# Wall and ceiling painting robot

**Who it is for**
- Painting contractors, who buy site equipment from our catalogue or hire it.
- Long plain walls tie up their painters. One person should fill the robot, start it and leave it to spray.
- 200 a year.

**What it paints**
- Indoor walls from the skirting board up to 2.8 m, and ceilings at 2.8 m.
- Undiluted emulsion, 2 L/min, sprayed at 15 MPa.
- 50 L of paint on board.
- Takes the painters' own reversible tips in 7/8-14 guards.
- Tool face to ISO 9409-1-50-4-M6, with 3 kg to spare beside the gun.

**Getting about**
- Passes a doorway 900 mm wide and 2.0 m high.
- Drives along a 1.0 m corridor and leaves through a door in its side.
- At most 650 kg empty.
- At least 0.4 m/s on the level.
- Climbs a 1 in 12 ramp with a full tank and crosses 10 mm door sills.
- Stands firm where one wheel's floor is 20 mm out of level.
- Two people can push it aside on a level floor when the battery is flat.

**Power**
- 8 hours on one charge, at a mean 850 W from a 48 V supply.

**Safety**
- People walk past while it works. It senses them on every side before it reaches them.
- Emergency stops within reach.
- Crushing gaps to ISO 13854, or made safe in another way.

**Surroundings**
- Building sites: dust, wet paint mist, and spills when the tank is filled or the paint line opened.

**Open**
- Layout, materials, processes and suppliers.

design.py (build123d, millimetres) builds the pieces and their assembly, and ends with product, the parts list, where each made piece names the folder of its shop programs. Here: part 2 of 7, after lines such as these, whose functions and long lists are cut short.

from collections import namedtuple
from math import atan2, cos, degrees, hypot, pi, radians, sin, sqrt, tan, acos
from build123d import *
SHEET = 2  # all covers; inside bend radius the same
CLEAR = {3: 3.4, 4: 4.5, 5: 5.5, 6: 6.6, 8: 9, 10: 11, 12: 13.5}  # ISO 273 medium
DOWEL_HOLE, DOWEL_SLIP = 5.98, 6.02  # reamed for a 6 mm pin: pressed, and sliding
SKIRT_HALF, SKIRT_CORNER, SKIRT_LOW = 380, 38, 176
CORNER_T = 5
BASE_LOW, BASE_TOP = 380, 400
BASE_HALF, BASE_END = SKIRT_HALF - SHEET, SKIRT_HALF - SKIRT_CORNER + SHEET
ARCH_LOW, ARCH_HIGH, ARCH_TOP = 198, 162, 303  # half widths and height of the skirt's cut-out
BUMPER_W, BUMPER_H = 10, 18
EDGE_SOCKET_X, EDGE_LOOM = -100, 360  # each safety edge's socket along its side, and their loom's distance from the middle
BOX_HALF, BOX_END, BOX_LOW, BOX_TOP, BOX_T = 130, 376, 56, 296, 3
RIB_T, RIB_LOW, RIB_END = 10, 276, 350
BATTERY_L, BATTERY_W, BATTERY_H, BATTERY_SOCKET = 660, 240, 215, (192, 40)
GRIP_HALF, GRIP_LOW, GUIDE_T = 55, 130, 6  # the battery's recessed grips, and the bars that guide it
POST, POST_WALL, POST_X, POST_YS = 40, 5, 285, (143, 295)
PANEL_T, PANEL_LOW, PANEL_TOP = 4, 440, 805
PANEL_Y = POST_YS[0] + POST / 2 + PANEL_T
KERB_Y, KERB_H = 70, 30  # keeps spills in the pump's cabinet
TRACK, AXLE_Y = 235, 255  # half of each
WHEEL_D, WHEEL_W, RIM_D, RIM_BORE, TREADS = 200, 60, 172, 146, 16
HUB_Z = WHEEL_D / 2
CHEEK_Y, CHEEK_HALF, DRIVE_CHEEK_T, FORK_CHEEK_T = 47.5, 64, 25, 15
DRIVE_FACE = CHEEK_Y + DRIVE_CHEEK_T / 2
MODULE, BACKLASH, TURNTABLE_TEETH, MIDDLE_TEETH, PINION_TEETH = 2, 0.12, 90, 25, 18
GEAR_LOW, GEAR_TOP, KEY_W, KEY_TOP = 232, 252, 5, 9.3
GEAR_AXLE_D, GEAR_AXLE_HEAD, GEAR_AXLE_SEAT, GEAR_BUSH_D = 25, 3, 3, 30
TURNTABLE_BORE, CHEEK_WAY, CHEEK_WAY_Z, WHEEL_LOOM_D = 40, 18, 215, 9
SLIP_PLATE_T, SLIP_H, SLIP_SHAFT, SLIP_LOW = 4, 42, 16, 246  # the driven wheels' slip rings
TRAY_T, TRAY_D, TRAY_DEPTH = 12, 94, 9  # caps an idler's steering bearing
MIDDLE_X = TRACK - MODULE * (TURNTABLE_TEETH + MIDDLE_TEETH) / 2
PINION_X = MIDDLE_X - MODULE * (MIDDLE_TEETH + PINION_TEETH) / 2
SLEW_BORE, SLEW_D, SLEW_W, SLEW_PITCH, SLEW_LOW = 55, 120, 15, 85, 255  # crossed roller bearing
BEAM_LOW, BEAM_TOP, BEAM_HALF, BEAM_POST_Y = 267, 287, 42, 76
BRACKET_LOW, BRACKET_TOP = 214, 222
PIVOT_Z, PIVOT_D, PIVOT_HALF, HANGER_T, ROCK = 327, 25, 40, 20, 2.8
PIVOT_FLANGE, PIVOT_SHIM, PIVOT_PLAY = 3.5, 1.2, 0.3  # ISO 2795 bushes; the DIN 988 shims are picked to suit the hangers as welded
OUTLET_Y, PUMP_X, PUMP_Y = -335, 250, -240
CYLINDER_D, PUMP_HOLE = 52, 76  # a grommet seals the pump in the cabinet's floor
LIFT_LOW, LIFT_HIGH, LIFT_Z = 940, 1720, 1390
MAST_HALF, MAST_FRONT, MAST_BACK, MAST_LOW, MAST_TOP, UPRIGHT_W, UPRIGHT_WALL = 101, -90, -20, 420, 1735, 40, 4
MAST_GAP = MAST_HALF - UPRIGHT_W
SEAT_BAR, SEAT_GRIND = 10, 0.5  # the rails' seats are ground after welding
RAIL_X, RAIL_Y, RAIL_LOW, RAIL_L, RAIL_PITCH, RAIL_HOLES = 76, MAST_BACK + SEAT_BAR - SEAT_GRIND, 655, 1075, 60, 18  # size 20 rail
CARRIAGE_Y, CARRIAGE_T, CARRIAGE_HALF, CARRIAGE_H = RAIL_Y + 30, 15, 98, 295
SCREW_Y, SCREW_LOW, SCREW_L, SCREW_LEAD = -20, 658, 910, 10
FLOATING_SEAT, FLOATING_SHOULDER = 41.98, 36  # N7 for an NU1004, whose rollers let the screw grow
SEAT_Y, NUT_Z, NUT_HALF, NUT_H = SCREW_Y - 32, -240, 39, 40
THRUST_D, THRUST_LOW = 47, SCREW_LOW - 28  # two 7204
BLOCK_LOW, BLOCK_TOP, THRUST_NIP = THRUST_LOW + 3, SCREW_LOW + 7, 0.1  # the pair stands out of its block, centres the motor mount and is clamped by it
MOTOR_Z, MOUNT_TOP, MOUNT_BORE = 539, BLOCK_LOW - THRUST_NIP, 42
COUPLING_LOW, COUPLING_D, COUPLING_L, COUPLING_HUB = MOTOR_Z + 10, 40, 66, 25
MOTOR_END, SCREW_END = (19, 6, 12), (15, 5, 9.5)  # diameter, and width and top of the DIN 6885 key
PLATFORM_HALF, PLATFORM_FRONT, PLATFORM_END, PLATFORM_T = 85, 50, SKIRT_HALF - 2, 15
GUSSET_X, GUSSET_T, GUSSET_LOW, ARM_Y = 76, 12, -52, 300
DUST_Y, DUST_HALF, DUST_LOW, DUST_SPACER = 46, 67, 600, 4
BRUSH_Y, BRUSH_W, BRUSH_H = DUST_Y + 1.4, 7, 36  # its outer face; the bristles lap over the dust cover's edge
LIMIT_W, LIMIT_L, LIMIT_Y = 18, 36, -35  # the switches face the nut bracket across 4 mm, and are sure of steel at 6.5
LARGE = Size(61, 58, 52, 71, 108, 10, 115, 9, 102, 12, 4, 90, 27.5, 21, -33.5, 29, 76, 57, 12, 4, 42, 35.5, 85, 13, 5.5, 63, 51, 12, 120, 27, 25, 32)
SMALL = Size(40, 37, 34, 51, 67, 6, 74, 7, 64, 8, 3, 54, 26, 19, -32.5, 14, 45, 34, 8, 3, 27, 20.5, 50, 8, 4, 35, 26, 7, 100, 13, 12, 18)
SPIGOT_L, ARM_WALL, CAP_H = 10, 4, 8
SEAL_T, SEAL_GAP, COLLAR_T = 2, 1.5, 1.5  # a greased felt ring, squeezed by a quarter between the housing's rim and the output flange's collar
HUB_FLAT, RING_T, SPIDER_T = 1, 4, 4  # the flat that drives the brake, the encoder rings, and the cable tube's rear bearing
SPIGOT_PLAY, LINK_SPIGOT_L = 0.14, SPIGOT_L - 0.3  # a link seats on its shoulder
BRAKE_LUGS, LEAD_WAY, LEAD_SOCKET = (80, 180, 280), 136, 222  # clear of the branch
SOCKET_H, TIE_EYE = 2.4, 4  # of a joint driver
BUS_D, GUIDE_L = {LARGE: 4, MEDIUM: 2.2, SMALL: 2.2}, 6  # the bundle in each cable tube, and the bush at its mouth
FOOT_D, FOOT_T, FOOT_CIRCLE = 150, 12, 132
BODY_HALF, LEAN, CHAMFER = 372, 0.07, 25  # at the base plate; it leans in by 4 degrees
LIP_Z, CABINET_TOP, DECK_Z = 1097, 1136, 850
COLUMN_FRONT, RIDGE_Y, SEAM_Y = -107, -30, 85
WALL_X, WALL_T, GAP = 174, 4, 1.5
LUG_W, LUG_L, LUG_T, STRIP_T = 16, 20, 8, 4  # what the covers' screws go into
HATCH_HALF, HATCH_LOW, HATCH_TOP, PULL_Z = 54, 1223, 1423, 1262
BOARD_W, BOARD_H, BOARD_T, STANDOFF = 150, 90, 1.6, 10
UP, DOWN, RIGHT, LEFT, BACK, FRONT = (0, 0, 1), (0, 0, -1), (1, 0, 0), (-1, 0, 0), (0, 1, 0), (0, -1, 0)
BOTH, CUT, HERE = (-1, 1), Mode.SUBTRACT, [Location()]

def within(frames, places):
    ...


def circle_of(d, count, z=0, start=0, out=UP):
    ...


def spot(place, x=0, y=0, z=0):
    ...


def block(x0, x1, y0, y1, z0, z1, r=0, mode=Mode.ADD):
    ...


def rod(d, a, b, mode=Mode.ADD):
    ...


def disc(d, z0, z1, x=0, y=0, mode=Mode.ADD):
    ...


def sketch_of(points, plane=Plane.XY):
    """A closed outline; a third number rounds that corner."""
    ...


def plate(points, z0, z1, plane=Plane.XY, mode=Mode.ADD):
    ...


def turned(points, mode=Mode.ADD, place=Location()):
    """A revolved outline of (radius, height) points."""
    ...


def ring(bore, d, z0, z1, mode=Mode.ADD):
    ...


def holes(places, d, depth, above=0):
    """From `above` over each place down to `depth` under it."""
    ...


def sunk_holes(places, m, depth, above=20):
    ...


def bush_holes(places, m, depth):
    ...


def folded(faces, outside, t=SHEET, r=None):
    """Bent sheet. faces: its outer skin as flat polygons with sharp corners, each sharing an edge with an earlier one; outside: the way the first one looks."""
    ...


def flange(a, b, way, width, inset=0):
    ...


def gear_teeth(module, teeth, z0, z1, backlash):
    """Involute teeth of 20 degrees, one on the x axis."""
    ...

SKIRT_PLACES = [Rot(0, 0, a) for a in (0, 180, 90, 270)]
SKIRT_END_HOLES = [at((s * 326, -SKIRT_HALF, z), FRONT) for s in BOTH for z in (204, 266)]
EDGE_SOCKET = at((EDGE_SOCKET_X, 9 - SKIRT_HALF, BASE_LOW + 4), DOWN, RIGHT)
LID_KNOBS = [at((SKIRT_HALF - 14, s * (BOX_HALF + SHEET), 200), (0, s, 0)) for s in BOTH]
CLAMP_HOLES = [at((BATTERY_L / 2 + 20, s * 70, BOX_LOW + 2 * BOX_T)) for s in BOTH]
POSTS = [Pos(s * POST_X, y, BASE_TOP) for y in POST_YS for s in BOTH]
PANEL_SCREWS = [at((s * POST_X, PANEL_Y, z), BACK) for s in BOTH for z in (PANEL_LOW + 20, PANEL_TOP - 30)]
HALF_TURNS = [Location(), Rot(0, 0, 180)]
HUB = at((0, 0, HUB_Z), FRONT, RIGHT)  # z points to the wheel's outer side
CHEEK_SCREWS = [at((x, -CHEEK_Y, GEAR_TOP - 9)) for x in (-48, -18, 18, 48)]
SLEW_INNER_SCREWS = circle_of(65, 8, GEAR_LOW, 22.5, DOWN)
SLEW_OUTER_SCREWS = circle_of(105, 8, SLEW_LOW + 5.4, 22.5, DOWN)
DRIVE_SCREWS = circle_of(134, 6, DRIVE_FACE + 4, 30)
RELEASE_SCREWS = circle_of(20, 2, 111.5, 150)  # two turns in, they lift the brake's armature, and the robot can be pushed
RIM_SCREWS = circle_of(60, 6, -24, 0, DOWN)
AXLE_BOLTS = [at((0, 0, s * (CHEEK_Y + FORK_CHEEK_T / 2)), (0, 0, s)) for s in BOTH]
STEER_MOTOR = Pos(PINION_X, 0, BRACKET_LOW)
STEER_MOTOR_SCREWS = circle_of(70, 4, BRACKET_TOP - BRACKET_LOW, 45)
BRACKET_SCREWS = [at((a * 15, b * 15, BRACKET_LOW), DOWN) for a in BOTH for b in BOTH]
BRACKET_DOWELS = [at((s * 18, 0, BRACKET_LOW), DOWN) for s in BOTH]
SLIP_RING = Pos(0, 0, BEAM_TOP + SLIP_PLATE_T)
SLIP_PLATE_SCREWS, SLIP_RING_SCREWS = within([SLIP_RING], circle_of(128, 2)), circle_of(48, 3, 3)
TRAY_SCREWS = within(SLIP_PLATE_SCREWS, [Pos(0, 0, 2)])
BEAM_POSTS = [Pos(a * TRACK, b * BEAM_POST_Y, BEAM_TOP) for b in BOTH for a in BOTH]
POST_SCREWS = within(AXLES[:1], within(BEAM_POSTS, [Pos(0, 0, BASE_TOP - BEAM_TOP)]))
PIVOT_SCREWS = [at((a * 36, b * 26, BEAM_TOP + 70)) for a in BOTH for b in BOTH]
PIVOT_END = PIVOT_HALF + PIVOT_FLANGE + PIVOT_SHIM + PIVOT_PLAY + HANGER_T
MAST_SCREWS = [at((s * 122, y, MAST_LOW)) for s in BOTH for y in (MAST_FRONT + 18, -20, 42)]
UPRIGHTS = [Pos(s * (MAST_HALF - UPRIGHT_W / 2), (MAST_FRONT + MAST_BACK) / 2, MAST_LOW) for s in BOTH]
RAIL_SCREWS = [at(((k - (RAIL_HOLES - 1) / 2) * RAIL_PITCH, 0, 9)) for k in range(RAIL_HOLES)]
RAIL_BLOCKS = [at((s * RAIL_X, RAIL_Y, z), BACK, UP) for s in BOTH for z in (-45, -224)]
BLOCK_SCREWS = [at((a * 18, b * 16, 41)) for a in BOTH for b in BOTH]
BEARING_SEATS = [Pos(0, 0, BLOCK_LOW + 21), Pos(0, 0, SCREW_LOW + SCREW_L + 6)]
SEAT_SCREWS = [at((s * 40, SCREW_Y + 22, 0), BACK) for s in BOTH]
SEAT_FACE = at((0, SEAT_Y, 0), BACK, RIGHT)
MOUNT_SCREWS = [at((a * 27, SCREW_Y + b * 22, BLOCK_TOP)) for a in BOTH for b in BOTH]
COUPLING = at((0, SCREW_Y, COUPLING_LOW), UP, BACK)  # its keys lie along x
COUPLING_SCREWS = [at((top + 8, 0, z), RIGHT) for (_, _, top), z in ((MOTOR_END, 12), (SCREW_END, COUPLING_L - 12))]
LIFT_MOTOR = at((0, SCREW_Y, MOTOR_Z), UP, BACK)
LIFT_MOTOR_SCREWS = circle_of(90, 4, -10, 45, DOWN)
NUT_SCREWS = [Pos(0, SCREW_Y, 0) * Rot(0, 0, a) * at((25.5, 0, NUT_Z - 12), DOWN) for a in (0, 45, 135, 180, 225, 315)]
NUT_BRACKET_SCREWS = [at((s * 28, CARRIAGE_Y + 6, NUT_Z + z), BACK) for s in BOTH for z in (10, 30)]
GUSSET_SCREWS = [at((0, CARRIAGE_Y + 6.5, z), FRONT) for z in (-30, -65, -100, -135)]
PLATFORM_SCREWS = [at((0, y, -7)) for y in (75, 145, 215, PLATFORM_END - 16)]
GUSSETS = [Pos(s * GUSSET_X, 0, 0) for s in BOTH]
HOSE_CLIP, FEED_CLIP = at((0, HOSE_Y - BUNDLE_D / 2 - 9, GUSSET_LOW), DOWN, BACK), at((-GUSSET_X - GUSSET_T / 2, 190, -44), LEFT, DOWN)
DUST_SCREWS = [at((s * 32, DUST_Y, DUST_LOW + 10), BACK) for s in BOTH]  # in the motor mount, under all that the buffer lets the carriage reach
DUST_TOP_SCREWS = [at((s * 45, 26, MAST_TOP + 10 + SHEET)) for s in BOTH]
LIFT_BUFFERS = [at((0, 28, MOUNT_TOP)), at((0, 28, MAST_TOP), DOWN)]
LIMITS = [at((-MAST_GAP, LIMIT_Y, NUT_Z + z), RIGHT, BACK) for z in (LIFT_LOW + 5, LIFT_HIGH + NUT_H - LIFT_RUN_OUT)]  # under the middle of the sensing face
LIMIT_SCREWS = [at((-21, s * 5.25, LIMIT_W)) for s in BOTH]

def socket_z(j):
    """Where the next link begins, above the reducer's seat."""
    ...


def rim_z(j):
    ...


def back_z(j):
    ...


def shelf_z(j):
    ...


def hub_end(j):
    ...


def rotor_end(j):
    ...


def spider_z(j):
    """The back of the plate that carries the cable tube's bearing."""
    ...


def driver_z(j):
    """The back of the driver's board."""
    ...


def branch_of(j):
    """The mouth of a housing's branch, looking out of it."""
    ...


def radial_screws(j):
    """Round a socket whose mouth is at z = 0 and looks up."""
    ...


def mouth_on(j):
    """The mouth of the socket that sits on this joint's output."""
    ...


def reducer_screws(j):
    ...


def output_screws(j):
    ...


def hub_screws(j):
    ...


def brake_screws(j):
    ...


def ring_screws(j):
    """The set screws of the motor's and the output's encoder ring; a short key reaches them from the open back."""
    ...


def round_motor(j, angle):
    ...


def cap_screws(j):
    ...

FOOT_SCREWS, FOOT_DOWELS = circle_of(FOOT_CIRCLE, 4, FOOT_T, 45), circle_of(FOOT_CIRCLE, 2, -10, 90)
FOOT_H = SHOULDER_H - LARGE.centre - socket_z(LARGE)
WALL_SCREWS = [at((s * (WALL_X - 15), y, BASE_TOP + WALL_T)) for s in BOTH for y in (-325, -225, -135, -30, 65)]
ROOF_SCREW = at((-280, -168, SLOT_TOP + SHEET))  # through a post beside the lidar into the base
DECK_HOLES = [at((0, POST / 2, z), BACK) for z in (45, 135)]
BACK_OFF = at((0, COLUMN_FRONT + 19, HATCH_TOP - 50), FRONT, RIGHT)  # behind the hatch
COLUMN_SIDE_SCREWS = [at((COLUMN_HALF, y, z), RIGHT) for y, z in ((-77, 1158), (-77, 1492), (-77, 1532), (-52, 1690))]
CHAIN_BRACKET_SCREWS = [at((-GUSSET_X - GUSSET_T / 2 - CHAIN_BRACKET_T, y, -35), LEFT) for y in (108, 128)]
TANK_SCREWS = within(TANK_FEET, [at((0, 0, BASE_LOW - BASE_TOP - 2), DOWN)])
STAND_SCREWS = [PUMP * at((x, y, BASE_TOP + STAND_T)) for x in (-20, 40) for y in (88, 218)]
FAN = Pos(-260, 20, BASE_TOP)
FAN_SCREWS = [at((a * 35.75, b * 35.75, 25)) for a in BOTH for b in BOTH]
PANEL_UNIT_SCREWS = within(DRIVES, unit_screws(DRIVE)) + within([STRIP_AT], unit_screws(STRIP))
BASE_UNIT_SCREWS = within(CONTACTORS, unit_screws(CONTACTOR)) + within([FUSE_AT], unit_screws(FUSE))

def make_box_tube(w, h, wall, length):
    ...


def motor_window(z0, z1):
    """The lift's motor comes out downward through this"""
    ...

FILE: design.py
def make_base_plate():
    with BuildPart() as base:
        plate([p for s in BOTH for p in ((s * BASE_HALF, -s * BASE_END), (s * BASE_HALF, s * BASE_END), (s * BASE_END, s * BASE_HALF), (-s * BASE_END, s * BASE_HALF))], BASE_LOW, BASE_TOP)
        for s in BOTH:  # cable ways under the drives
            block(s * 62, s * 255, 205, 262, BASE_LOW, BASE_TOP, 15, CUT)
        for d, x, y in ((48, 0, OUTLET_Y), (PUMP_HOLE, PUMP_X, PUMP_Y), (76, FAN.position.X, FAN.position.Y)):
            disc(d, BASE_LOW, BASE_TOP, x, y, CUT)
        motor_window(BASE_LOW, BASE_TOP)
        with Locations(*within(SKIRT_PLACES, [EDGE_SOCKET])):
            Box(20, 20, 50, mode=CUT)
        holes(POST_SCREWS, CLEAR[10], 20)
        holes(TANK_SCREWS, CLEAR[8], 25)
        for places, m in ((MAST_SCREWS, 12), (WALL_SCREWS + [ROOF_SCREW], 6), (STAND_SCREWS, 8), (within([FAN], FAN_SCREWS) + BASE_UNIT_SCREWS, 4)):
            holes(places, m, 120)
    return base.part


def make_base_rib():
    with BuildPart() as rib:
        block(-RIB_END, RIB_END, BOX_HALF, BOX_HALF + RIB_T, RIB_LOW, BASE_LOW)
        for s in BOTH:  # cable windows
            plate([(s * 70, 310, 15), (s * 230, 310, 15), (s * 230, 362, 15), (s * 70, 362, 15)], -BOX_HALF - RIB_T, -BOX_HALF, Plane.XZ, CUT)
    return rib.part


def make_spill_kerb():
    with BuildPart() as kerb:
        block(WALL_X + WALL_T + 1, BODY_HALF - 6, KERB_Y, KERB_Y + 5, BASE_TOP, BASE_TOP + KERB_H)
    return kerb.part


def make_pivot_hanger():
    with BuildPart() as hanger:
        plate([(-55, PIVOT_Z - BASE_LOW), (55, PIVOT_Z - BASE_LOW), (30, 30, 20), (-30, 30, 20)], -HANGER_T / 2, HANGER_T / 2)
        Hole(PIVOT_D / 2)
    return hanger.part


def make_battery_box():
    """One of two halves, welded along the floor."""
    floor = [(a * BOX_END, b * BOX_HALF, BOX_LOW) for a, b in ((-1, 0), (1, 0), (1, 1), (-1, 1))]
    with BuildPart() as box:
        folded([floor, flange(*floor[2:], UP, BOX_TOP - BOX_LOW)], DOWN, BOX_T)
        bush_holes(within(HALF_TURNS, LID_KNOBS + CLAMP_HOLES), 5, 8)
    return box.part


def make_battery_guide():
    wall = BOX_HALF - BOX_T
    with BuildPart() as guide:
        block(-BATTERY_L / 2, BATTERY_L / 2, wall - GUIDE_T, wall, 150, 170)
    return guide.part


def make_battery_lid():
    half = BOX_HALF + SHEET
    face = [(SKIRT_HALF, y, z) for y, z in ((-half, BOX_LOW - 3), (half, BOX_LOW - 3), (half, BOX_TOP + 3), (-half, BOX_TOP + 3))]
    with BuildPart() as lid:
        folded([face, *[flange(face[k - 1], face[k], LEFT, 24, SHEET + 0.3) for k in range(4)]], RIGHT)
        holes(LID_KNOBS, CLEAR[5], 3)
    return lid.part


def make_lid_knob():
    with BuildPart() as knob:
        turned([(0, -7), (2.5, -7), (2.5, 0), (10, 0), (10, 7, 2), (0, 7)])
        holes(circle_of(22, 8), 4, 0, 8)
    return knob.part


def make_battery():
    x, y = BATTERY_SOCKET
    with BuildPart() as pack:
        block(-BATTERY_L / 2, BATTERY_L / 2, -BATTERY_W / 2, BATTERY_W / 2, 0, BATTERY_H, 6)
        for s in BOTH:  # recessed grips
            block(s * (BATTERY_L / 2 - 20), s * BATTERY_L / 2, -GRIP_HALF, GRIP_HALF, GRIP_LOW, GRIP_LOW + 35, mode=CUT)
        fillet([edge for edge in pack.edges().filter_by(Axis.Y).filter_by_position(Axis.Z, GRIP_LOW - 1, GRIP_LOW + 1) if abs(edge.center().X) > BATTERY_L / 2 - 1], 4)
        block(x - 30, x + 30, y - 18, y + 18, BATTERY_H, BATTERY_H + 10, 3)  # SB175 power socket
        block(-BATTERY_L / 2 - 12, -BATTERY_L / 2, -18, 18, 75, 91)  # SB50 charging socket, behind the lid
    return pack.part


def make_battery_clamp():
    """Stands against the pack's end; its tongue lies in the grip and holds the pack down."""
    x, low = BATTERY_L / 2, BOX_LOW + BOX_T
    top, tongue = low + GRIP_LOW, GRIP_HALF - 0.5
    foot = [(u, y, low) for u, y in ((x, -100), (x, 100), (x + 38, 100), (x + 38, -100))]
    upright = [(x, y, z) for y, z in ((-100, low), (100, low), (100, low + 40), (tongue, top - 20), (tongue, top), (-tongue, top), (-tongue, top - 20), (-100, low + 40))]
    with BuildPart() as clamp:
        folded([foot, upright, flange(*upright[4:6], LEFT, 18)], DOWN, BOX_T)
        plate([(y, low + z, 4) for y, z in ((-26, 68), (26, 68), (26, 98), (-26, 98))], x, x + BOX_T, Plane.YZ, CUT)  # for the charging plug
        holes(CLAMP_HOLES, CLEAR[6], BOX_T)
    return clamp.part


def make_skirt_corner():
    a, b = (BASE_END, -BASE_HALF), (BASE_HALF, -BASE_END)
    face = [(*a, BASE_LOW), (*a, SKIRT_LOW), (*b, SKIRT_LOW), (*b, BASE_LOW)]
    with BuildPart() as corner:
        folded([face, flange(*face[:2], LEFT, 32), flange(*face[2:], BACK, 32)], FRONT, CORNER_T)
        holes(within(SKIRT_PLACES, SKIRT_END_HOLES), 5, 9)
    return corner.part


def make_skirt(arch):
    end = SKIRT_HALF - SKIRT_CORNER - 0.5
    cut_out = [(-ARCH_LOW, SKIRT_LOW, 4), (-ARCH_HIGH, ARCH_TOP, 4), (ARCH_HIGH, ARCH_TOP, 4), (ARCH_LOW, SKIRT_LOW, 4)] if arch else []
    with BuildPart() as skirt:
        plate([(-end, SKIRT_LOW), *cut_out, (end, SKIRT_LOW), (end, BASE_TOP), (-end, BASE_TOP)], BASE_HALF, SKIRT_HALF, Plane.XZ)
        holes(SKIRT_END_HOLES, CLEAR[6], 3)
        block(EDGE_SOCKET_X - 8, EDGE_SOCKET_X + 8, -SKIRT_HALF, -BASE_HALF, BASE_LOW + 3.5, BASE_TOP - 3.5, mode=CUT)
    return skirt.part


def make_bumper():
    """One side's safety edge with its corner; it gives 6 mm, and comes off with its skirt."""
    end, z, half = SKIRT_HALF - SKIRT_CORNER, BASE_TOP - BUMPER_H / 2, BUMPER_H / 2
    reach, over = 2 * BUMPER_W, 2 * BUMPER_W * tan(radians(22.5))
    across = Plane((-SKIRT_HALF, -SKIRT_HALF, z), x_dir=FRONT, z_dir=LEFT)
    with BuildPart() as strip:
        with BuildLine() as way:
            Polyline(across.origin, (end, -SKIRT_HALF, z), (SKIRT_HALF + reach, reach - end, z))
        skin, chamber = [sketch_of([(t, t - half), (BUMPER_W - t, t - half, 7 - t), (BUMPER_W - t, half - t, 7 - t), (t, half - t)], across) for t in (0, 2)]
        sweep(skin, way.wire(), transition=Transition.RIGHT)
        sweep(chamber, way.wire(), transition=Transition.RIGHT, mode=CUT)
        plate([(-end + over, reach - SKIRT_HALF), (-end - over, -SKIRT_HALF - reach), (SKIRT_HALF + reach, -SKIRT_HALF - reach), (SKIRT_HALF + reach, -end - over), (SKIRT_HALF - reach, over - end)],
              BASE_LOW, BASE_TOP + 1, mode=Mode.INTERSECT)
        block(EDGE_SOCKET_X - 7, EDGE_SOCKET_X + 7, -SKIRT_HALF, 16 - SKIRT_HALF, BASE_LOW + 4, BASE_TOP - 4)  # its socket
    return strip.part


def make_frame_post():
    with BuildPart() as post:
        add(make_box_tube(POST, POST, POST_WALL, DECK_Z - SHEET - POST - BASE_TOP))
        holes([POSTS[0].inverse() * p for p in PANEL_SCREWS[:2]], 5, PANEL_T + POST_WALL + 1)
    return post.part


def make_frame_rail():
    with BuildPart() as rail:
        add(make_box_tube(POST, POST, POST_WALL, POST_YS[1] - POST_YS[0] + POST))
        holes(DECK_HOLES, 5, 8)
    return rail.part


def make_drive_panel():
    half = POST_X + POST / 2
    with BuildPart() as panel:
        plate([(-half, PANEL_LOW, 4), (half, PANEL_LOW, 4), (half, PANEL_TOP, 4), (-half, PANEL_TOP, 4)], -PANEL_Y, PANEL_T - PANEL_Y, Plane.XZ)
        holes(PANEL_SCREWS, CLEAR[6], PANEL_T)
        holes(PANEL_UNIT_SCREWS, 4, 8)
    return panel.part


# ---------------------------------------------------------------- axles

def make_axle_beam():
    half = [(115, -BEAM_HALF, 20), (165, -96, 20), (TRACK + 75, -96, 30), (TRACK + 75, 96, 30), (165, 96, 20), (115, BEAM_HALF, 20)]
    with BuildPart() as beam:
        plate(half + [(-x, -y, r) for x, y, r in half], BEAM_LOW, BEAM_TOP)
        for s in BOTH:
            disc(92, BEAM_LOW, BEAM_TOP, s * TRACK, mode=CUT)
            disc(SLEW_D, BEAM_LOW, SLEW_LOW + SLEW_W, s * TRACK, mode=CUT)
            holes(within([Pos(s * TRACK, 0, 0)], SLEW_OUTER_SCREWS + SLIP_PLATE_SCREWS), 5, 40)
            disc(10, BEAM_LOW, BEAM_TOP, s * MIDDLE_X, mode=CUT)
            disc(GEAR_AXLE_D, BEAM_LOW, BEAM_LOW + GEAR_AXLE_SEAT, s * MIDDLE_X, mode=CUT)
        holes(BEAM_POSTS + PIVOT_SCREWS, 10, 100)
        holes(BRACKET_SCREWS, 8, 100)
        holes(BRACKET_DOWELS, DOWEL_SLIP, BEAM_LOW + 10 - BRACKET_LOW)
    return beam.part


def make_axle_post():
    height = BASE_LOW - BEAM_TOP
    with BuildPart() as post:
        turned([(6.25, 0), (17, 0), (18, 1), (18, height - 1), (17, height), (6.25, height)])
    return post.part


def make_pivot_block():
    with BuildPart() as pivot:
        block(-50, 50, -PIVOT_HALF, PIVOT_HALF, BEAM_TOP, BEAM_TOP + 70)
        rod(32, (0, -PIVOT_HALF, PIVOT_Z), (0, PIVOT_HALF, PIVOT_Z), CUT)
        holes(PIVOT_SCREWS, CLEAR[10], 70)
    return pivot.part


def make_pivot_bush():
    with BuildPart() as bush:
        turned([(PIVOT_D / 2, -28.5), (15.5, -28.5), (16, -27.5), (16, 0), (19.5, 0), (19.5, PIVOT_FLANGE), (PIVOT_D / 2, PIVOT_FLANGE)])
    return bush.part


def make_pivot_pin():
    r = PIVOT_D / 2 - 0.03
    with BuildPart() as pin:
        turned([(0, -PIVOT_END), (r - 1, -PIVOT_END), (r, 1 - PIVOT_END), (r, PIVOT_END), (17, PIVOT_END), (17, PIVOT_END + 5), (16, PIVOT_END + 6), (0, PIVOT_END + 6)])
        disc(10, -PIVOT_END, 20 - PIVOT_END, mode=CUT)
    return pin.part


def make_slewing_outer_ring():
    p, mid = SLEW_PITCH / 2 + 0.25, SLEW_LOW + SLEW_W / 2
    with BuildPart() as outer:
        turned([(p, SLEW_LOW), (SLEW_D / 2, SLEW_LOW), (SLEW_D / 2, SLEW_LOW + SLEW_W - 0.7), (SLEW_D / 2 - 0.7, SLEW_LOW + SLEW_W), (p, SLEW_LOW + SLEW_W), (p, mid + 4), (p + 4, mid), (p, mid - 4)])
        sunk_holes(SLEW_OUTER_SCREWS, 5, 15)
    return outer.part


def make_slewing_inner_ring():
    p, mid = SLEW_PITCH / 2, SLEW_LOW + SLEW_W / 2
    with BuildPart() as inner:  # the rollers are drawn as one ridge
        turned([(SLEW_BORE / 2, SLEW_LOW), (p, SLEW_LOW), (p, mid - 4), (p + 4, mid), (p, mid + 4), (p, SLEW_LOW + SLEW_W), (SLEW_BORE / 2, SLEW_LOW + SLEW_W)])
        holes(SLEW_INNER_SCREWS, 5, 50)
    return inner.part


def make_turntable():
    pilot = SLEW_BORE / 2 - 0.01
    with BuildPart() as table:
        gear_teeth(MODULE, TURNTABLE_TEETH, GEAR_LOW, GEAR_TOP, BACKLASH)
        turned([(0, GEAR_TOP), (38, GEAR_TOP), (38, SLEW_LOW), (pilot, SLEW_LOW), (pilot, SLEW_LOW + 3.5), (pilot - 0.5, SLEW_LOW + 4), (0, SLEW_LOW + 4)])
        disc(TURNTABLE_BORE, GEAR_LOW, BEAM_LOW, mode=CUT)  # cable way
        holes(SLEW_INNER_SCREWS, CLEAR[5], 30)
        sunk_holes(within(HALF_TURNS, CHEEK_SCREWS), 8, 20)
    return table.part


def make_intermediate_gear():
    with BuildPart() as gear:
        gear_teeth(MODULE, MIDDLE_TEETH, GEAR_LOW + 0.1, GEAR_TOP, BACKLASH)
        disc(GEAR_BUSH_D + 10, GEAR_TOP, BEAM_LOW - 0.3)
        disc(GEAR_BUSH_D, GEAR_LOW, BEAM_LOW, mode=CUT)
    return gear.part


def make_gear_axle():
    """A bored seat in the beam locates it. Its screw, at 36 kN, keeps the end face flat up to 130 N m; the steering's peak torque bends it with 89."""
    r, length = GEAR_AXLE_D / 2 - 0.03, BEAM_LOW + GEAR_AXLE_SEAT - GEAR_LOW
    with BuildPart() as axle:
        turned([(5.25, -length), (r - 0.3, -length), (r, 0.3 - length), (r, 0), (18, 0), (18, GEAR_AXLE_HEAD - 0.5), (17.5, GEAR_AXLE_HEAD), (5.25, GEAR_AXLE_HEAD)])
    return axle.part


def make_pinion():
    with BuildPart() as gear:
        gear_teeth(MODULE, PINION_TEETH, 0, GEAR_TOP - GEAR_LOW, BACKLASH)
        Hole(7)
        block(0, KEY_TOP, -KEY_W / 2, KEY_W / 2, 0, GEAR_TOP - GEAR_LOW, mode=CUT)  # keyway, DIN 6885
    return gear.part


def make_steering_bracket():
    with BuildPart() as bracket:
        block(-PINION_X - 34, PINION_X + 34, -36, 36, BRACKET_LOW, BRACKET_TOP, 6)
        holes(within(HALF_TURNS, [STEER_MOTOR]), 50, 0, 10)  # 60 mm servo face: 50 pilot, 70 circle
        holes(within(within(HALF_TURNS, [STEER_MOTOR]), STEER_MOTOR_SCREWS), CLEAR[5], 10)
        holes(BRACKET_SCREWS, CLEAR[8], 10)
        holes(BRACKET_DOWELS, DOWEL_SLIP, 10)
    return bracket.part


def make_bracket_spacer():
    with BuildPart() as spacer:
        block(-25, 25, -25, 25, BRACKET_TOP, BEAM_LOW)
        holes(BRACKET_SCREWS, CLEAR[8], 60)
        holes(BRACKET_DOWELS, DOWEL_HOLE, 60)
    return spacer.part


def make_steering_motor():
    with BuildPart() as motor:
        block(-30, 30, -30, 30, -12, 0, 4)
        disc(49.96, 0, 4)
        disc(60, -58, -12)  # planetary head
        block(-30, 30, -30, 30, -132, -58, 8)
        block(-28, 28, -28, 28, -158, -132, 10)  # encoder
        block(-12, 12, 28, 46, -150, -122, 3)  # terminal box
        disc(18.2, -20, 4, mode=CUT)
        holes(STEER_MOTOR_SCREWS, 5, 20)
    return motor.part


def make_steering_shaft():
    seat, end = GEAR_LOW - BRACKET_LOW, GEAR_TOP - BRACKET_LOW - 0.5
    with BuildPart() as shaft:
        turned([(0, -19.9), (9, -19.9), (9, seat), (6.98, seat), (6.98, end), (0, end)])
        block(0, 9, -2.48, 2.48, seat + 1, end - 1)  # key
        disc(5, end - 14, end, mode=CUT)
    return shaft.part


def make_slip_ring_plate():
    with BuildPart() as cover:
        block(-72, 72, -52, 52, BEAM_TOP, BEAM_TOP + SLIP_PLATE_T, 30)
        holes([SLIP_RING], SLIP_SHAFT + 4, SLIP_PLATE_T)
        holes(SLIP_PLATE_SCREWS, CLEAR[5], SLIP_PLATE_T)
        holes(within([SLIP_RING], SLIP_RING_SCREWS), 4, 10)
    return cover.part


def make_drip_tray():
    """Bedded on sealant, it shuts the beam's bore over the bearing, and takes 60 ml of what runs from the pump's opened inlet."""
    top = BEAM_TOP + TRAY_T
    with BuildPart() as tray:
        block(-73, 73, -50, 50, BEAM_TOP, top)
        disc(TRAY_D, top - TRAY_DEPTH, top, mode=CUT)
        sunk_holes(TRAY_SCREWS, 5, TRAY_T)
    return tray.part


def make_slip_ring():
    with BuildPart() as case:
        turned([(0, 25), (SLIP_SHAFT / 2 + 0.1, 25), (SLIP_SHAFT / 2 + 0.1, 0), (29, 0), (29, 3), (19, 3), (19, SLIP_H, 2), (0, SLIP_H)])
        holes(SLIP_RING_SCREWS, CLEAR[4], 3)
    return case.part


def make_slip_ring_rotor():
    with BuildPart() as rotor:
        disc(SLIP_SHAFT, SLIP_LOW, spot(SLIP_RING, z=24.9).Z)
        chamfer(rotor.edges().sort_by(Axis.Z)[0], 1)
    return rotor.part


def make_drive_cheek():
    top = GEAR_LOW - HUB_Z
    with BuildPart() as cheek:
        plate([(-60, top), (-60, 80, 30), (-77, 30, 30), (-77, -77, 76), (77, -77, 76), (77, 30, 30), (60, 80, 30), (60, top)], DRIVE_FACE - DRIVE_CHEEK_T, DRIVE_FACE)
        disc(100, 0, DRIVE_FACE, mode=CUT)
        disc(CHEEK_WAY, 0, DRIVE_FACE, 0, CHEEK_WAY_Z - HUB_Z, CUT)  # cable way
        holes(DRIVE_SCREWS, 6, 40)
        holes(within([HUB.inverse()], CHEEK_SCREWS), 8, 28)
    return cheek.part


def make_fork_cheek():
    top, low = GEAR_LOW - HUB_Z, CHEEK_Y - FORK_CHEEK_T / 2
    with BuildPart() as cheek:
        with BuildSketch(Plane.XY.offset(low)):
            Circle(CHEEK_HALF)
            Rectangle(2 * CHEEK_HALF, top, align=(Align.CENTER, Align.MIN))
            with Locations((-32, 60), (32, 60)):
                SlotOverall(76, 22, rotation=90, mode=CUT)
        extrude(amount=FORK_CHEEK_T)
        holes(AXLE_BOLTS, CLEAR[12], 20)
        holes(within([HUB.inverse()], CHEEK_SCREWS), 8, 28)
    return cheek.part


def make_wheel_drive():
    with BuildPart() as case:
        turned([(0, -4), (49.98, -4), (49.98, DRIVE_FACE), (75, DRIVE_FACE), (75, DRIVE_FACE + 10), (54, DRIVE_FACE + 10), (54, 88), (49, 88), (49, 107, 5), (16, 109), (16, 112), (0, 112)])
        rod(14, (0, 50, 80), (0, 62, 80))  # gland
        disc(60.2, -4, 16, mode=CUT)
        sunk_holes(DRIVE_SCREWS, 6, 5, 8)
        holes(circle_of(134, 6, DRIVE_FACE + 10) + circle_of(84, 4, 108, 15), 4, 3, 1)  # the unit's own screws
        holes(RELEASE_SCREWS, 4, 12, 1)
    return case.part


def make_wheel_drive_output():
    with BuildPart() as output:
        turned([(0, -18), (19.98, -18), (19.98, -14), (40, -14), (40, -4.2), (30, -4.2), (30, 15.9), (0, 15.9)])
        holes(RIM_SCREWS, 8, 19.8)
    return output.part


def make_drive_rim():
    r, w = RIM_D / 2, WHEEL_W / 2
    with BuildPart() as rim:
        turned([(20, -24), (RIM_BORE / 2, -24), (RIM_BORE / 2, -w), (r - 1, -w), (r, 1 - w), (r, w - 1), (r - 1, w), (RIM_BORE / 2, w), (RIM_BORE / 2, -14), (20.5, -14), (20, -14.5)])
        holes(RIM_SCREWS, CLEAR[8], 12)
    return rim.part


def make_idler_rim():
    r, w = RIM_D / 2, WHEEL_W / 2
    side = [(20.5, 10), (23.49, 10), (23.49, 23.5), (24, 24), (RIM_BORE / 2, 24), (RIM_BORE / 2, w), (r - 1, w), (r, w - 1)]  # N7 seat for a 6204
    with BuildPart() as rim:
        turned(side + [(x, -z) for x, z in side[::-1]])
        holes(circle_of(130, 6, 24), 13, 48)
    return rim.part


def make_idler_axle():
    end = CHEEK_Y - FORK_CHEEK_T / 2
    side = [(0, end), (9.5, end), (10.005, end - 0.5), (10.005, 10), (13, 10)]  # k6
    with BuildPart() as axle:
        turned(side + [(x, -z) for x, z in side[::-1]])
        holes(AXLE_BOLTS, 12, 38)
    return axle.part


def make_idler_spacer():
    """From a bearing's inner ring to the fork's cheek"""
    with BuildPart() as spacer:
        ring(20.2, 26, 24, CHEEK_Y - FORK_CHEEK_T / 2 - 0.1)
    return spacer.part


def make_tyre():
    r, w = WHEEL_D / 2, WHEEL_W / 2
    with BuildPart() as tyre:
        turned([(RIM_D / 2 + 0.05, -w), (r, -w, 5), (r, w, 5), (RIM_D / 2 + 0.05, w)])  # bonded on
        with Locations(*[Rot(0, 0, (k + s / 4) * 360 / TREADS) * Pos(r, 0, s * 16) * Rot(s * 35, 0, 0) for k in range(TREADS) for s in BOTH]):
            Box(6, 3, 42, mode=CUT)
    return tyre.part


# ---------------------------------------------------------------- lift

def make_mast_foot():
    with BuildPart() as foot:
        block(-140, 140, MAST_FRONT - 4, 62, BASE_TOP, MAST_LOW, 10)
        motor_window(BASE_TOP, MAST_LOW)
        holes(MAST_SCREWS, CLEAR[12], 20)
    return foot.part

def make_mast_upright():
    with BuildPart() as upright:
        add(make_box_tube(UPRIGHT_W, MAST_BACK - MAST_FRONT, UPRIGHT_WALL, MAST_TOP - MAST_LOW))
        holes(within([UPRIGHTS[1].inverse()], COLUMN_SIDE_SCREWS), 4, 8)
        holes(within([UPRIGHTS[0].inverse()], within(LIMITS, LIMIT_SCREWS)), 3, LIMIT_W + 6)
    return upright.part


def make_mast_cap():
    with BuildPart() as cap:
        block(-MAST_HALF + 1, MAST_HALF - 1, MAST_FRONT, DUST_Y - 5, MAST_TOP, MAST_TOP + 10, 5)
        holes(DUST_TOP_SCREWS, 5, 15)
        holes(LIFT_BUFFERS, 6, 10)
    return cap.part


def make_rail_seat():
    with BuildPart() as seat:
        block(-RAIL_L / 2, RAIL_L / 2, -12.5, 12.5, MAST_BACK - RAIL_Y, 0)
        holes(RAIL_SCREWS, 5, 20)
    return seat.part


def make_bearing_seat():
    """Ground after welding, in one set-up with the rails' seats."""
    with BuildPart() as seat:
        block(-MAST_GAP, MAST_GAP, -20, 20, SEAT_GRIND - 15, 0)
        holes(within([SEAT_FACE.inverse()], SEAT_SCREWS), 8, 80)
    return seat.part


def make_mast_tie():
    with BuildPart() as tie:
        block(-MAST_GAP, MAST_GAP, 0, 12, -20, 20)
    return tie.part


def make_hatch_wall():
    with BuildPart() as wall:  # shuts the lift off from the hatch
        block(-MAST_GAP, MAST_GAP, COLUMN_FRONT + 19, COLUMN_FRONT + 19 + SHEET, HATCH_LOW + 18, HATCH_TOP + 80)
        holes([BACK_OFF], 22.3, SHEET)
    return wall.part


def make_cover_lug():
    with BuildPart() as lug:
        block(-LUG_L / 2, LUG_L / 2, -LUG_W / 2, LUG_W / 2, -SHEET - LUG_T, -SHEET)
        holes(HERE, 4, SHEET + LUG_T)
    return lug.part


def rail_section(play):
    w, n, h = 10 + play, 7.3 + play, 17.5 + play
    side = [(w, -play), (w, 8), (n, 10), (n, 12), (w, 14), (w, h - 1), (w - 1, h)]
    return side + [(-y, z) for y, z in side[::-1]]


def make_rail():
    with BuildPart() as rail:
        plate(rail_section(0), -RAIL_L / 2, RAIL_L / 2, Plane.YZ)
        sunk_holes(RAIL_SCREWS, 5, 10)
    return rail.part


def make_rail_block():
    with BuildPart() as runner:
        block(-25.25, 25.25, -22, 22, 4.6, 30)
        block(-38.75, 38.75, -21.3, 21.3, 4.6, 28.7)  # end caps and wipers
        plate(rail_section(0.15), -40, 40, Plane.YZ, CUT)
        holes(BLOCK_SCREWS, 5, 17)  # M5, 6 deep
    return runner.part


def keyed_end(size, z0, z1, mode=Mode.ADD):
    """A shaft's end with its key along x, or the bore that takes it."""
    d, key, top = size
    play, short = (0.02, 0) if mode == CUT else (0, 1)
    disc(d + play, z0, z1, mode=mode)
    block(0, top + 10 * play, -key / 2 - play, key / 2 + play, z0 + short, z1 - short, mode=mode)


def make_ball_screw():
    top = COUPLING_LOW + COUPLING_L - SCREW_LOW
    with BuildPart() as screw:
        turned([(0, top), (10, top), (10, 0), (12.5, 0), (12.5, SCREW_L), (10, SCREW_L), (10, SCREW_L + 14), (0, SCREW_L + 14)])
        keyed_end(SCREW_END, top - COUPLING_HUB, top)
    return screw.part


def make_ball_nut():
    with BuildPart() as nut:
        disc(62, NUT_Z - 12, NUT_Z, 0, SCREW_Y)
        block(-31, 31, SCREW_Y - 24, SCREW_Y + 24, NUT_Z - 12, NUT_Z, mode=Mode.INTERSECT)
        disc(39.96, NUT_Z, NUT_Z + 73, 0, SCREW_Y)
        disc(25.4, NUT_Z - 12, NUT_Z + 73, 0, SCREW_Y, CUT)
        holes(NUT_SCREWS, CLEAR[6], 12)
    return nut.part


def make_fixed_bearing_block():
    with BuildPart() as housing:
        block(-60, 60, SEAT_Y, SCREW_Y + 32, BLOCK_LOW, BLOCK_TOP)
        disc(THRUST_D, BLOCK_LOW, SCREW_LOW, 0, SCREW_Y, CUT)
        disc(40, SCREW_LOW, BLOCK_TOP, 0, SCREW_Y, CUT)
        sunk_holes(within(BEARING_SEATS[:1], SEAT_SCREWS), 8, 60)
        holes(MOUNT_SCREWS, CLEAR[6], 40)
    return housing.part


def make_floating_bearing_block():
    with BuildPart() as housing:
        block(-52, 52, SEAT_Y, SCREW_Y + 32, -10, 10)
        disc(FLOATING_SEAT, -6, 10, 0, SCREW_Y, CUT)
        disc(FLOATING_SHOULDER, -10, -6, 0, SCREW_Y, CUT)
        sunk_holes(SEAT_SCREWS, 8, 60)
    return housing.part


def make_motor_mount():
    """Encloses the coupling, and is the thrust bearings' cap."""
    with BuildPart() as mount:
        block(-45, 45, SCREW_Y - 40, SCREW_Y + 60, MOTOR_Z, MOUNT_TOP)
        disc(MOUNT_BORE, MOTOR_Z, MOUNT_TOP, 0, SCREW_Y, CUT)
        disc(THRUST_D, THRUST_LOW, MOUNT_TOP, 0, SCREW_Y, CUT)
        holes([LIFT_MOTOR], 70, 0, 4)  # 80 mm servo face: 70 pilot, 90 circle
        holes(within([LIFT_MOTOR], LIFT_MOTOR_SCREWS), 6, 28)
        holes(MOUNT_SCREWS, 6, 48)
        holes(LIFT_BUFFERS[:1], 6, 12)
        holes(DUST_SCREWS, 5, 18)
        holes(within([COUPLING], COUPLING_SCREWS), 8, 4, 50)
    return mount.part


def make_coupling():
    """Its jaws interlock, so the motor's brake holds the screw even without the spider; they are left undrawn"""
    with BuildPart() as coupling:
        disc(COUPLING_D, 0, COUPLING_L)
        ring(COUPLING_D - 2, COUPLING_D, COUPLING_HUB, COUPLING_L - COUPLING_HUB, CUT)
        keyed_end(MOTOR_END, 0, COUPLING_HUB + 1, CUT)
        keyed_end(SCREW_END, COUPLING_L - COUPLING_HUB - 1, COUPLING_L, CUT)
        holes(COUPLING_SCREWS, 5, 8, 5)
    return coupling.part


def make_lift_motor():
    with BuildPart() as motor:
        block(-40, 40, -40, 40, -135, 0, 5)
        holes(LIFT_MOTOR_SCREWS, 22, 0, 130)
        holes(LIFT_MOTOR_SCREWS, CLEAR[6], 10)
        disc(69.96, 0, 3)
        disc(74, -168, -135)  # brake and encoder
        block(40, 58, -14, 14, -125, -95, 3)  # terminal box
        disc(19.2, -20, 3, mode=CUT)
    return motor.part


def make_lift_motor_shaft():
    seat = COUPLING_LOW - MOTOR_Z
    with BuildPart() as shaft:
        disc(MOTOR_END[0], -19.9, seat)
        keyed_end(MOTOR_END, seat, seat + COUPLING_HUB)
    return shaft.part


def make_nut_bracket():
    with BuildPart() as bracket:
        block(-NUT_HALF, NUT_HALF, CARRIAGE_Y - 68, CARRIAGE_Y, NUT_Z, NUT_Z + NUT_H)
        disc(40, NUT_Z, NUT_Z + NUT_H, 0, SCREW_Y, CUT)
        holes(NUT_SCREWS, 6, 27)
        holes(NUT_BRACKET_SCREWS, 8, 18)
    return bracket.part


def make_carriage_plate():
    with BuildPart() as carriage:
        plate([(a * CARRIAGE_HALF, z, 5) for a, z in ((-1, 0), (-1, -CARRIAGE_H), (1, -CARRIAGE_H), (1, 0))], -CARRIAGE_Y - CARRIAGE_T, -CARRIAGE_Y, Plane.XZ)
        sunk_holes(within(RAIL_BLOCKS, BLOCK_SCREWS), 5, CARRIAGE_T)
        sunk_holes(NUT_BRACKET_SCREWS, 8, 10)
        sunk_holes(within(GUSSETS, GUSSET_SCREWS), 6, 10)
    return carriage.part


def make_platform_gusset():
    root, end = CARRIAGE_Y + CARRIAGE_T, PLATFORM_END - 3
    with BuildPart() as gusset:
        plate([(root, -PLATFORM_T), (root, -150), (65, -150, 6), (165, GUSSET_LOW, 40), (end, GUSSET_LOW, 6), (end, -PLATFORM_T)], -GUSSET_T / 2, GUSSET_T / 2, Plane.YZ)
        holes(GUSSET_SCREWS + PLATFORM_SCREWS, 6, 22)
        holes(within([GUSSETS[0].inverse()], CHAIN_BRACKET_SCREWS), 6, 20)
        holes([GUSSETS[0].inverse() * FEED_CLIP, HOSE_CLIP], 5, GUSSET_T)
    return gusset.part


def make_platform():
    with BuildPart() as platform:
        block(-PLATFORM_HALF, PLATFORM_HALF, PLATFORM_FRONT, PLATFORM_END, -PLATFORM_T, 0, 6)
        disc(70, -PLATFORM_T, 0, 0, ARM_Y, CUT)
        sunk_holes(within(GUSSETS, PLATFORM_SCREWS), 6, 10)
        holes(within([Pos(0, ARM_Y, 0)], FOOT_SCREWS), 8, 30)
        holes(within([Pos(0, ARM_Y, 0)], FOOT_DOWELS), DOWEL_HOLE, 20, 20)
    return platform.part


def make_dust_cover():
    face = [(s * DUST_HALF, DUST_Y, z) for s, z in ((-1, MAST_TOP + 10 + SHEET), (1, MAST_TOP + 10 + SHEET), (1, DUST_LOW), (-1, DUST_LOW))]
    with BuildPart() as cover:
        folded([face, flange(*face[:2], FRONT, 30)], BACK)
        holes(DUST_SCREWS + DUST_TOP_SCREWS, CLEAR[6], 3)
    return cover.part


def make_mast_brush(s):
    """Closes the slot from a mast guard to the dust cover; drawn parted round the platform's gusset."""
    root, tip, parted, low, top = s * (MAST_HALF - 5), s * (MAST_HALF - BRUSH_H), s * (PLATFORM_HALF + 0.5), DECK_Z - 30, MAST_TOP + 10
    with BuildPart() as brush:
        block(s * MAST_HALF, root, BRUSH_Y - BRUSH_W, BRUSH_Y, low, top)
        plate([(root, low), (tip, low), (tip, LIFT_Z - 152), (parted, LIFT_Z - 152), (parted, LIFT_Z + 1), (tip, LIFT_Z + 1), (tip, top), (root, top)], -BRUSH_Y, 1.3 - BRUSH_Y, Plane.XZ)
    return brush.part


def make_limit_switch():
    with BuildPart() as switch:  # it senses through its upper side
        block(LIMIT_W / 2 - LIMIT_L, LIMIT_W / 2, -LIMIT_W / 2, LIMIT_W / 2, 0, LIMIT_W, 1)
        holes(LIMIT_SCREWS, CLEAR[3], LIMIT_W)
    return switch.part


# ---------------------------------------------------------------- arm

def housing_skin(j):
    with BuildPart() as skin:
        disc(2 * j.r, back_z(j), rim_z(j))
        rod(2 * j.branch, (0, 0, -j.centre), (j.reach, 0, -j.centre))
    return skin.part


def housing_room(j, stock=0, prints=0):
    """What the core leaves: the motor's bore, the chamber behind it, and the branch, which opens into that chamber."""
    with BuildPart() as room:
        rod(2 * j.branch - 15, (0, 0, -j.centre), (j.reach + prints, 0, -j.centre))
        turned([(0, 10), (j.r, 10), (j.r, -13), (j.r - 9, -16), (j.r - 9, shelf_z(j) - stock), (0, shelf_z(j) - stock)], CUT)
        disc(2 * (j.r - ARM_WALL - stock), back_z(j) - prints, shelf_z(j) - stock)
        disc(j.stator - 3 - 2 * stock, shelf_z(j) - stock, stock)
        disc(j.flange + 1 - 2 * stock, stock, j.face + prints)
    return room.part


def countersinks(places):
    with Locations(*within(places, [Pos(0, 0, 0.3)])):
        CounterSinkHole(CLEAR[3] / 2, 3.66, 6, 90)


def socket(j, mouth):
    r = j.spigot / 2
    turned([(0, 0), (r + 0.5, 0), (r, -0.5), (r, -SPIGOT_L), (0, -SPIGOT_L)], CUT, mouth)
    countersinks(within([mouth], radial_screws(j)))


def spigot(j, mouth, length=LINK_SPIGOT_L):
    r = (j.spigot - SPIGOT_PLAY) / 2
    turned([(0, 0), (r, 0), (r, 0.5 - length), (r - 0.5, -length), (0, -length)], place=mouth)
    holes(within([mouth], radial_screws(j)), 3, 11.5)


def make_housing(j):
    with BuildPart() as housing:
        add(housing_skin(j))
        add(housing_room(j), mode=CUT)
        disc(j.body, -j.depth - 0.5, 0, mode=CUT)
        disc(j.stator, j.low - 3 - j.stack, 0, mode=CUT)
        socket(j, branch_of(j))
        holes(reducer_screws(j), j.m, j.flange_t + 8.5)
        holes(brake_screws(j), 3, j.brake + 26)
        countersinks(cap_screws(j))
    return housing.part


def make_reducer(j):
    with BuildPart() as case:
        turned([(j.bore / 2 + 3, -j.depth), (j.body / 2 - 0.8, -j.depth), (j.body / 2 - 0.01, 0.8 - j.depth), (j.body / 2 - 0.01, 0), (j.flange / 2, 0), (j.flange / 2, j.flange_t),
                (j.body / 2, j.flange_t), (j.body / 2, j.face - 4), (j.output / 2 + 0.2, j.face - 4), (j.output / 2 + 0.2, 2), (j.bore / 2 + 3, 2)])
        holes(reducer_screws(j), j.m + 0.5, j.flange_t)
    return case.part


def make_reducer_output(j):
    with BuildPart() as output:
        ring(j.bore + 6, j.output, 2.2, j.face)
        holes(output_screws(j), j.out_m, 12)
    return output.part


def make_reducer_input(j):
    with BuildPart() as shaft:
        ring(j.bore, j.bore + 5.6, j.low, j.face - 0.5)
        ring(j.bore, j.input, j.low, -j.depth - 0.3)
        holes(circle_of(j.in_circle, 3, j.low, 60, DOWN), 3, 5.3)
    return shaft.part


def make_stator(j):
    top = j.low - 3
    with BuildPart() as stator:
        ring(j.gap, j.stator - 0.04, top - j.stack, top)
        ring(j.gap + 2.6, j.stator - 4.4, top - j.stack - j.winding, top + j.winding)
    return stator.part


def make_rotor_hub(j):
    r, inner = j.hub / 2 - 0.02, j.bore / 2
    room = [(inner, hub_end(j))] if j is SMALL else [(inner, j.low - 4), (r - 3, j.low - 4), (r - 3, hub_end(j))]
    with BuildPart() as hub:
        turned([(j.input / 2 + 0.01, j.low + 3), (j.input / 2 + 0.01, j.low), (inner, j.low), *room, (r - 0.3, hub_end(j)), (r, hub_end(j) + 0.3), (r, j.low - 1), (r + 3, j.low - 1), (r + 3, j.low + 3)])
        block(j.hub / 2 - HUB_FLAT, j.hub, -j.hub, j.hub, hub_end(j), rotor_end(j), mode=CUT)
        holes(hub_screws(j), 3.2, 27 if j is SMALL else 4)
    return hub.part


def make_brake(j):
    with BuildPart() as brake:
        ring(j.hub + 6.4, j.stator, shelf_z(j) - j.brake, shelf_z(j))
        with Locations(*[Rot(0, 0, a) * Pos(j.stator / 2 + 2.5, 0, shelf_z(j) - 1.5) for a in BRAKE_LUGS]):
            Box(10, 7, 3)
        with Locations(round_motor(j, LEAD_WAY) * Pos(2, 0, shelf_z(j))):  # lets the motor's leads by
            Box(10, 8, 40, mode=CUT)
        holes(brake_screws(j), CLEAR[3], 30)
    return brake.part


def make_brake_disc(j):
    """The brake's splined hub, on which its disc floats: it slides onto the rotor hub's flat, up to the rotor."""
    with BuildSketch(Plane.XY.offset(hub_end(j))) as bore:
        Circle(j.hub / 2)
        with Locations((j.hub / 2 - HUB_FLAT + 0.03, 0)):
            Rectangle(j.hub, j.hub, align=(Align.MIN, Align.CENTER), mode=CUT)
    with BuildPart() as hub:
        disc(j.hub + 6, hub_end(j) + RING_T, rotor_end(j))
        extrude(bore.sketch, rotor_end(j) - hub_end(j), mode=CUT)
    return hub.part


def make_motor_encoder_ring(j):
    with BuildPart() as encoder:  # its track is on its rim
        ring(j.hub, j.hub + 6, hub_end(j), hub_end(j) + RING_T)
        ring(j.hub + 1, j.hub + 8, hub_end(j) - 2, hub_end(j) + 0.7)
        holes(ring_screws(j)[:1], 2, 4, 2)
    return encoder.part


def make_output_encoder_ring(j):
    low = spider_z(j) + SPIDER_T + 0.5
    with BuildPart() as encoder:  # its track is on its back
        ring(j.journal, j.hub + 8, low, low + RING_T)
        holes(ring_screws(j)[1:], 2, 5, j.hub)
    return encoder.part


def make_spider(j):
    """Carries the cable tube's bearing, and the driver with its encoder readers."""
    with BuildPart() as spider:
        with BuildSketch(Plane.XY.offset(spider_z(j))):
            Circle(j.bearing / 2 + 3)
            for a in BRAKE_LUGS:
                with PolarLocations(j.stator / 4 + 2.25, 1, a):
                    SlotCenterToCenter(j.stator / 2 + 4.5, 8)
            Circle(j.bearing / 2 - 0.01, mode=CUT)
        extrude(amount=SPIDER_T)
        holes(brake_screws(j), CLEAR[3], 10)
    return spider.part


def make_joint_driver(j):
    back, z = driver_z(j), driver_z(j) + BOARD_T
    with BuildPart() as driver:
        ring(j.bore + 2, j.stator + 14, back, z)
        block(j.stator / 2 - 4, 60, -60, 60, back, z, mode=CUT)  # lets the cable by
        plate([(j.stator / 2 - 4 - u, back - h) for u, h in ((0, 0), (0, TIE_EYE + 1.5), (6, TIE_EYE + 1.5), (6, 0), (4.5, 0), (4.5, TIE_EYE), (1.5, TIE_EYE), (1.5, 0))], -1, 1, Plane.XZ)  # an eye for its tie
        for post in brake_screws(j):
            rod(5, post.position, spot(post, z=back - spider_z(j)))
        plate([(j.hub / 2 + r, z + h) for r, h in ((0.5, 0), (9, 0), (9, 13), (4.5, 13), (4.5, 4.4), (0.5, 4.4))], -3, 3, Plane.XZ.rotated((0, 0, 230)))  # reads both encoder rings
        for s in BOTH:  # bus sockets
            block(-7, 7, s * (j.stator / 2 - 6), s * (j.stator / 2), back - SOCKET_H, back)
        block(-j.stator / 2 + 2, -j.bore / 2 - 4, -6, 6, back - 2, back)  # bridge
        with Locations(round_motor(j, LEAD_SOCKET) * Pos(0, 0, back - SOCKET_H / 2)):
            Box(6, 15, SOCKET_H)
        with Locations(round_motor(j, LEAD_WAY) * Pos(0, 0, z)):
            Box(6.5, 12, 10, mode=CUT)
        holes(brake_screws(j), CLEAR[3], 30)
    return driver.part


def make_wrist_fuse():
    with BuildPart() as fuse:
        block(-7, 7, -3.5, 3.5, 0, 6, 1)
    return fuse.part


def make_output_flange(j):
    with BuildPart() as part:
        spigot(j, mouth_on(j), SPIGOT_L)
        disc(j.spigot - SPIGOT_PLAY, socket_z(j) - COLLAR_T, socket_z(j))
        disc(2 * j.r, socket_z(j) - COLLAR_T, socket_z(j) - 0.2)  # the seal runs on this collar
        disc(j.body + 2, 0, j.face - 3, mode=CUT)
        disc(j.output + 0.03, 0, j.face, mode=CUT)
        disc(j.tube + 0.04, 0, 30, mode=CUT)  # the cable tube is bonded in
        holes(output_screws(j), CLEAR[j.out_m], 4)
    return part.part


def make_cable_tube(j):
    """Its collar squares it on the output flange; its far end has a shoulder for the encoder ring, and runs in a bearing."""
    bore, journal, r, shoulder, top = j.journal / 2 - 1, j.journal / 2 - 0.01, j.tube / 2, spider_z(j) + SPIDER_T + 0.5 + RING_T, j.face + 4
    with BuildPart() as tube:
        turned([(bore, spider_z(j)), (journal - 0.3, spider_z(j)), (journal, spider_z(j) + 0.3), (journal, shoulder), (r, shoulder), (r, top), (r + 2, top), (r + 2, top + 1.5), (bore, top + 1.5)])
    return tube.part


def make_bus_grommet(j):
    """Sits in the driver's eye and grips the bundle on the axis, clear of the tube that turns behind it."""
    r, bore = j.bore / 2 + 1.2, BUS_D[j] / 2
    with BuildPart() as grommet:
        turned([(bore, -BOARD_T), (r - 0.4, -BOARD_T), (r, 0.5 - BOARD_T), (r, 0), (r + 1.5, 0), (r + 1.5, 1), (bore, 1, 0.8)])
    return grommet.part


def make_tube_bush(j):
    """A rounded mouth for the cable tube's output end; it turns with the bundle that leaves there."""
    r = j.journal / 2 - 0.8
    with BuildPart() as bush:
        turned([(r - 1.4, -GUIDE_L), (r - 0.6, -GUIDE_L), (r, 1 - GUIDE_L), (r, 0), (r + 2, 0), (r + 2, 1), (r - 1.4, 1, 2)])
    return bush.part


def make_joint_seal(j):
    with BuildPart() as seal:
        ring(j.flange + 1, 2 * j.r, rim_z(j), rim_z(j) + SEAL_T)
    return seal.part


def make_joint_cap(j):
    z, r = back_z(j), j.r - ARM_WALL - 0.05
    with BuildPart() as cap:
        turned([(0, z - CAP_H), (j.r - 6, z - CAP_H), (j.r, z - 3), (j.r, z), (r, z), (r, z + 7.5), (r - 0.5, z + 8), (r - 3.5, z + 8), (r - 3.5, z - CAP_H + 2), (0, z - CAP_H + 2)])
        holes(cap_screws(j), 3, 9)
    return cap.part


def make_arm_foot():
    with BuildPart() as foot:
        turned([(47, 0), (FOOT_D / 2, 0), (FOOT_D / 2, FOOT_T - 1), (FOOT_D / 2 - 1, FOOT_T), (LARGE.branch, FOOT_T), (LARGE.branch, FOOT_H), (47, FOOT_H)])
        socket(LARGE, Pos(0, 0, FOOT_H))
        holes(FOOT_SCREWS, CLEAR[8], FOOT_T)
        holes(FOOT_DOWELS, DOWEL_SLIP, 0, 30)
    return foot.part
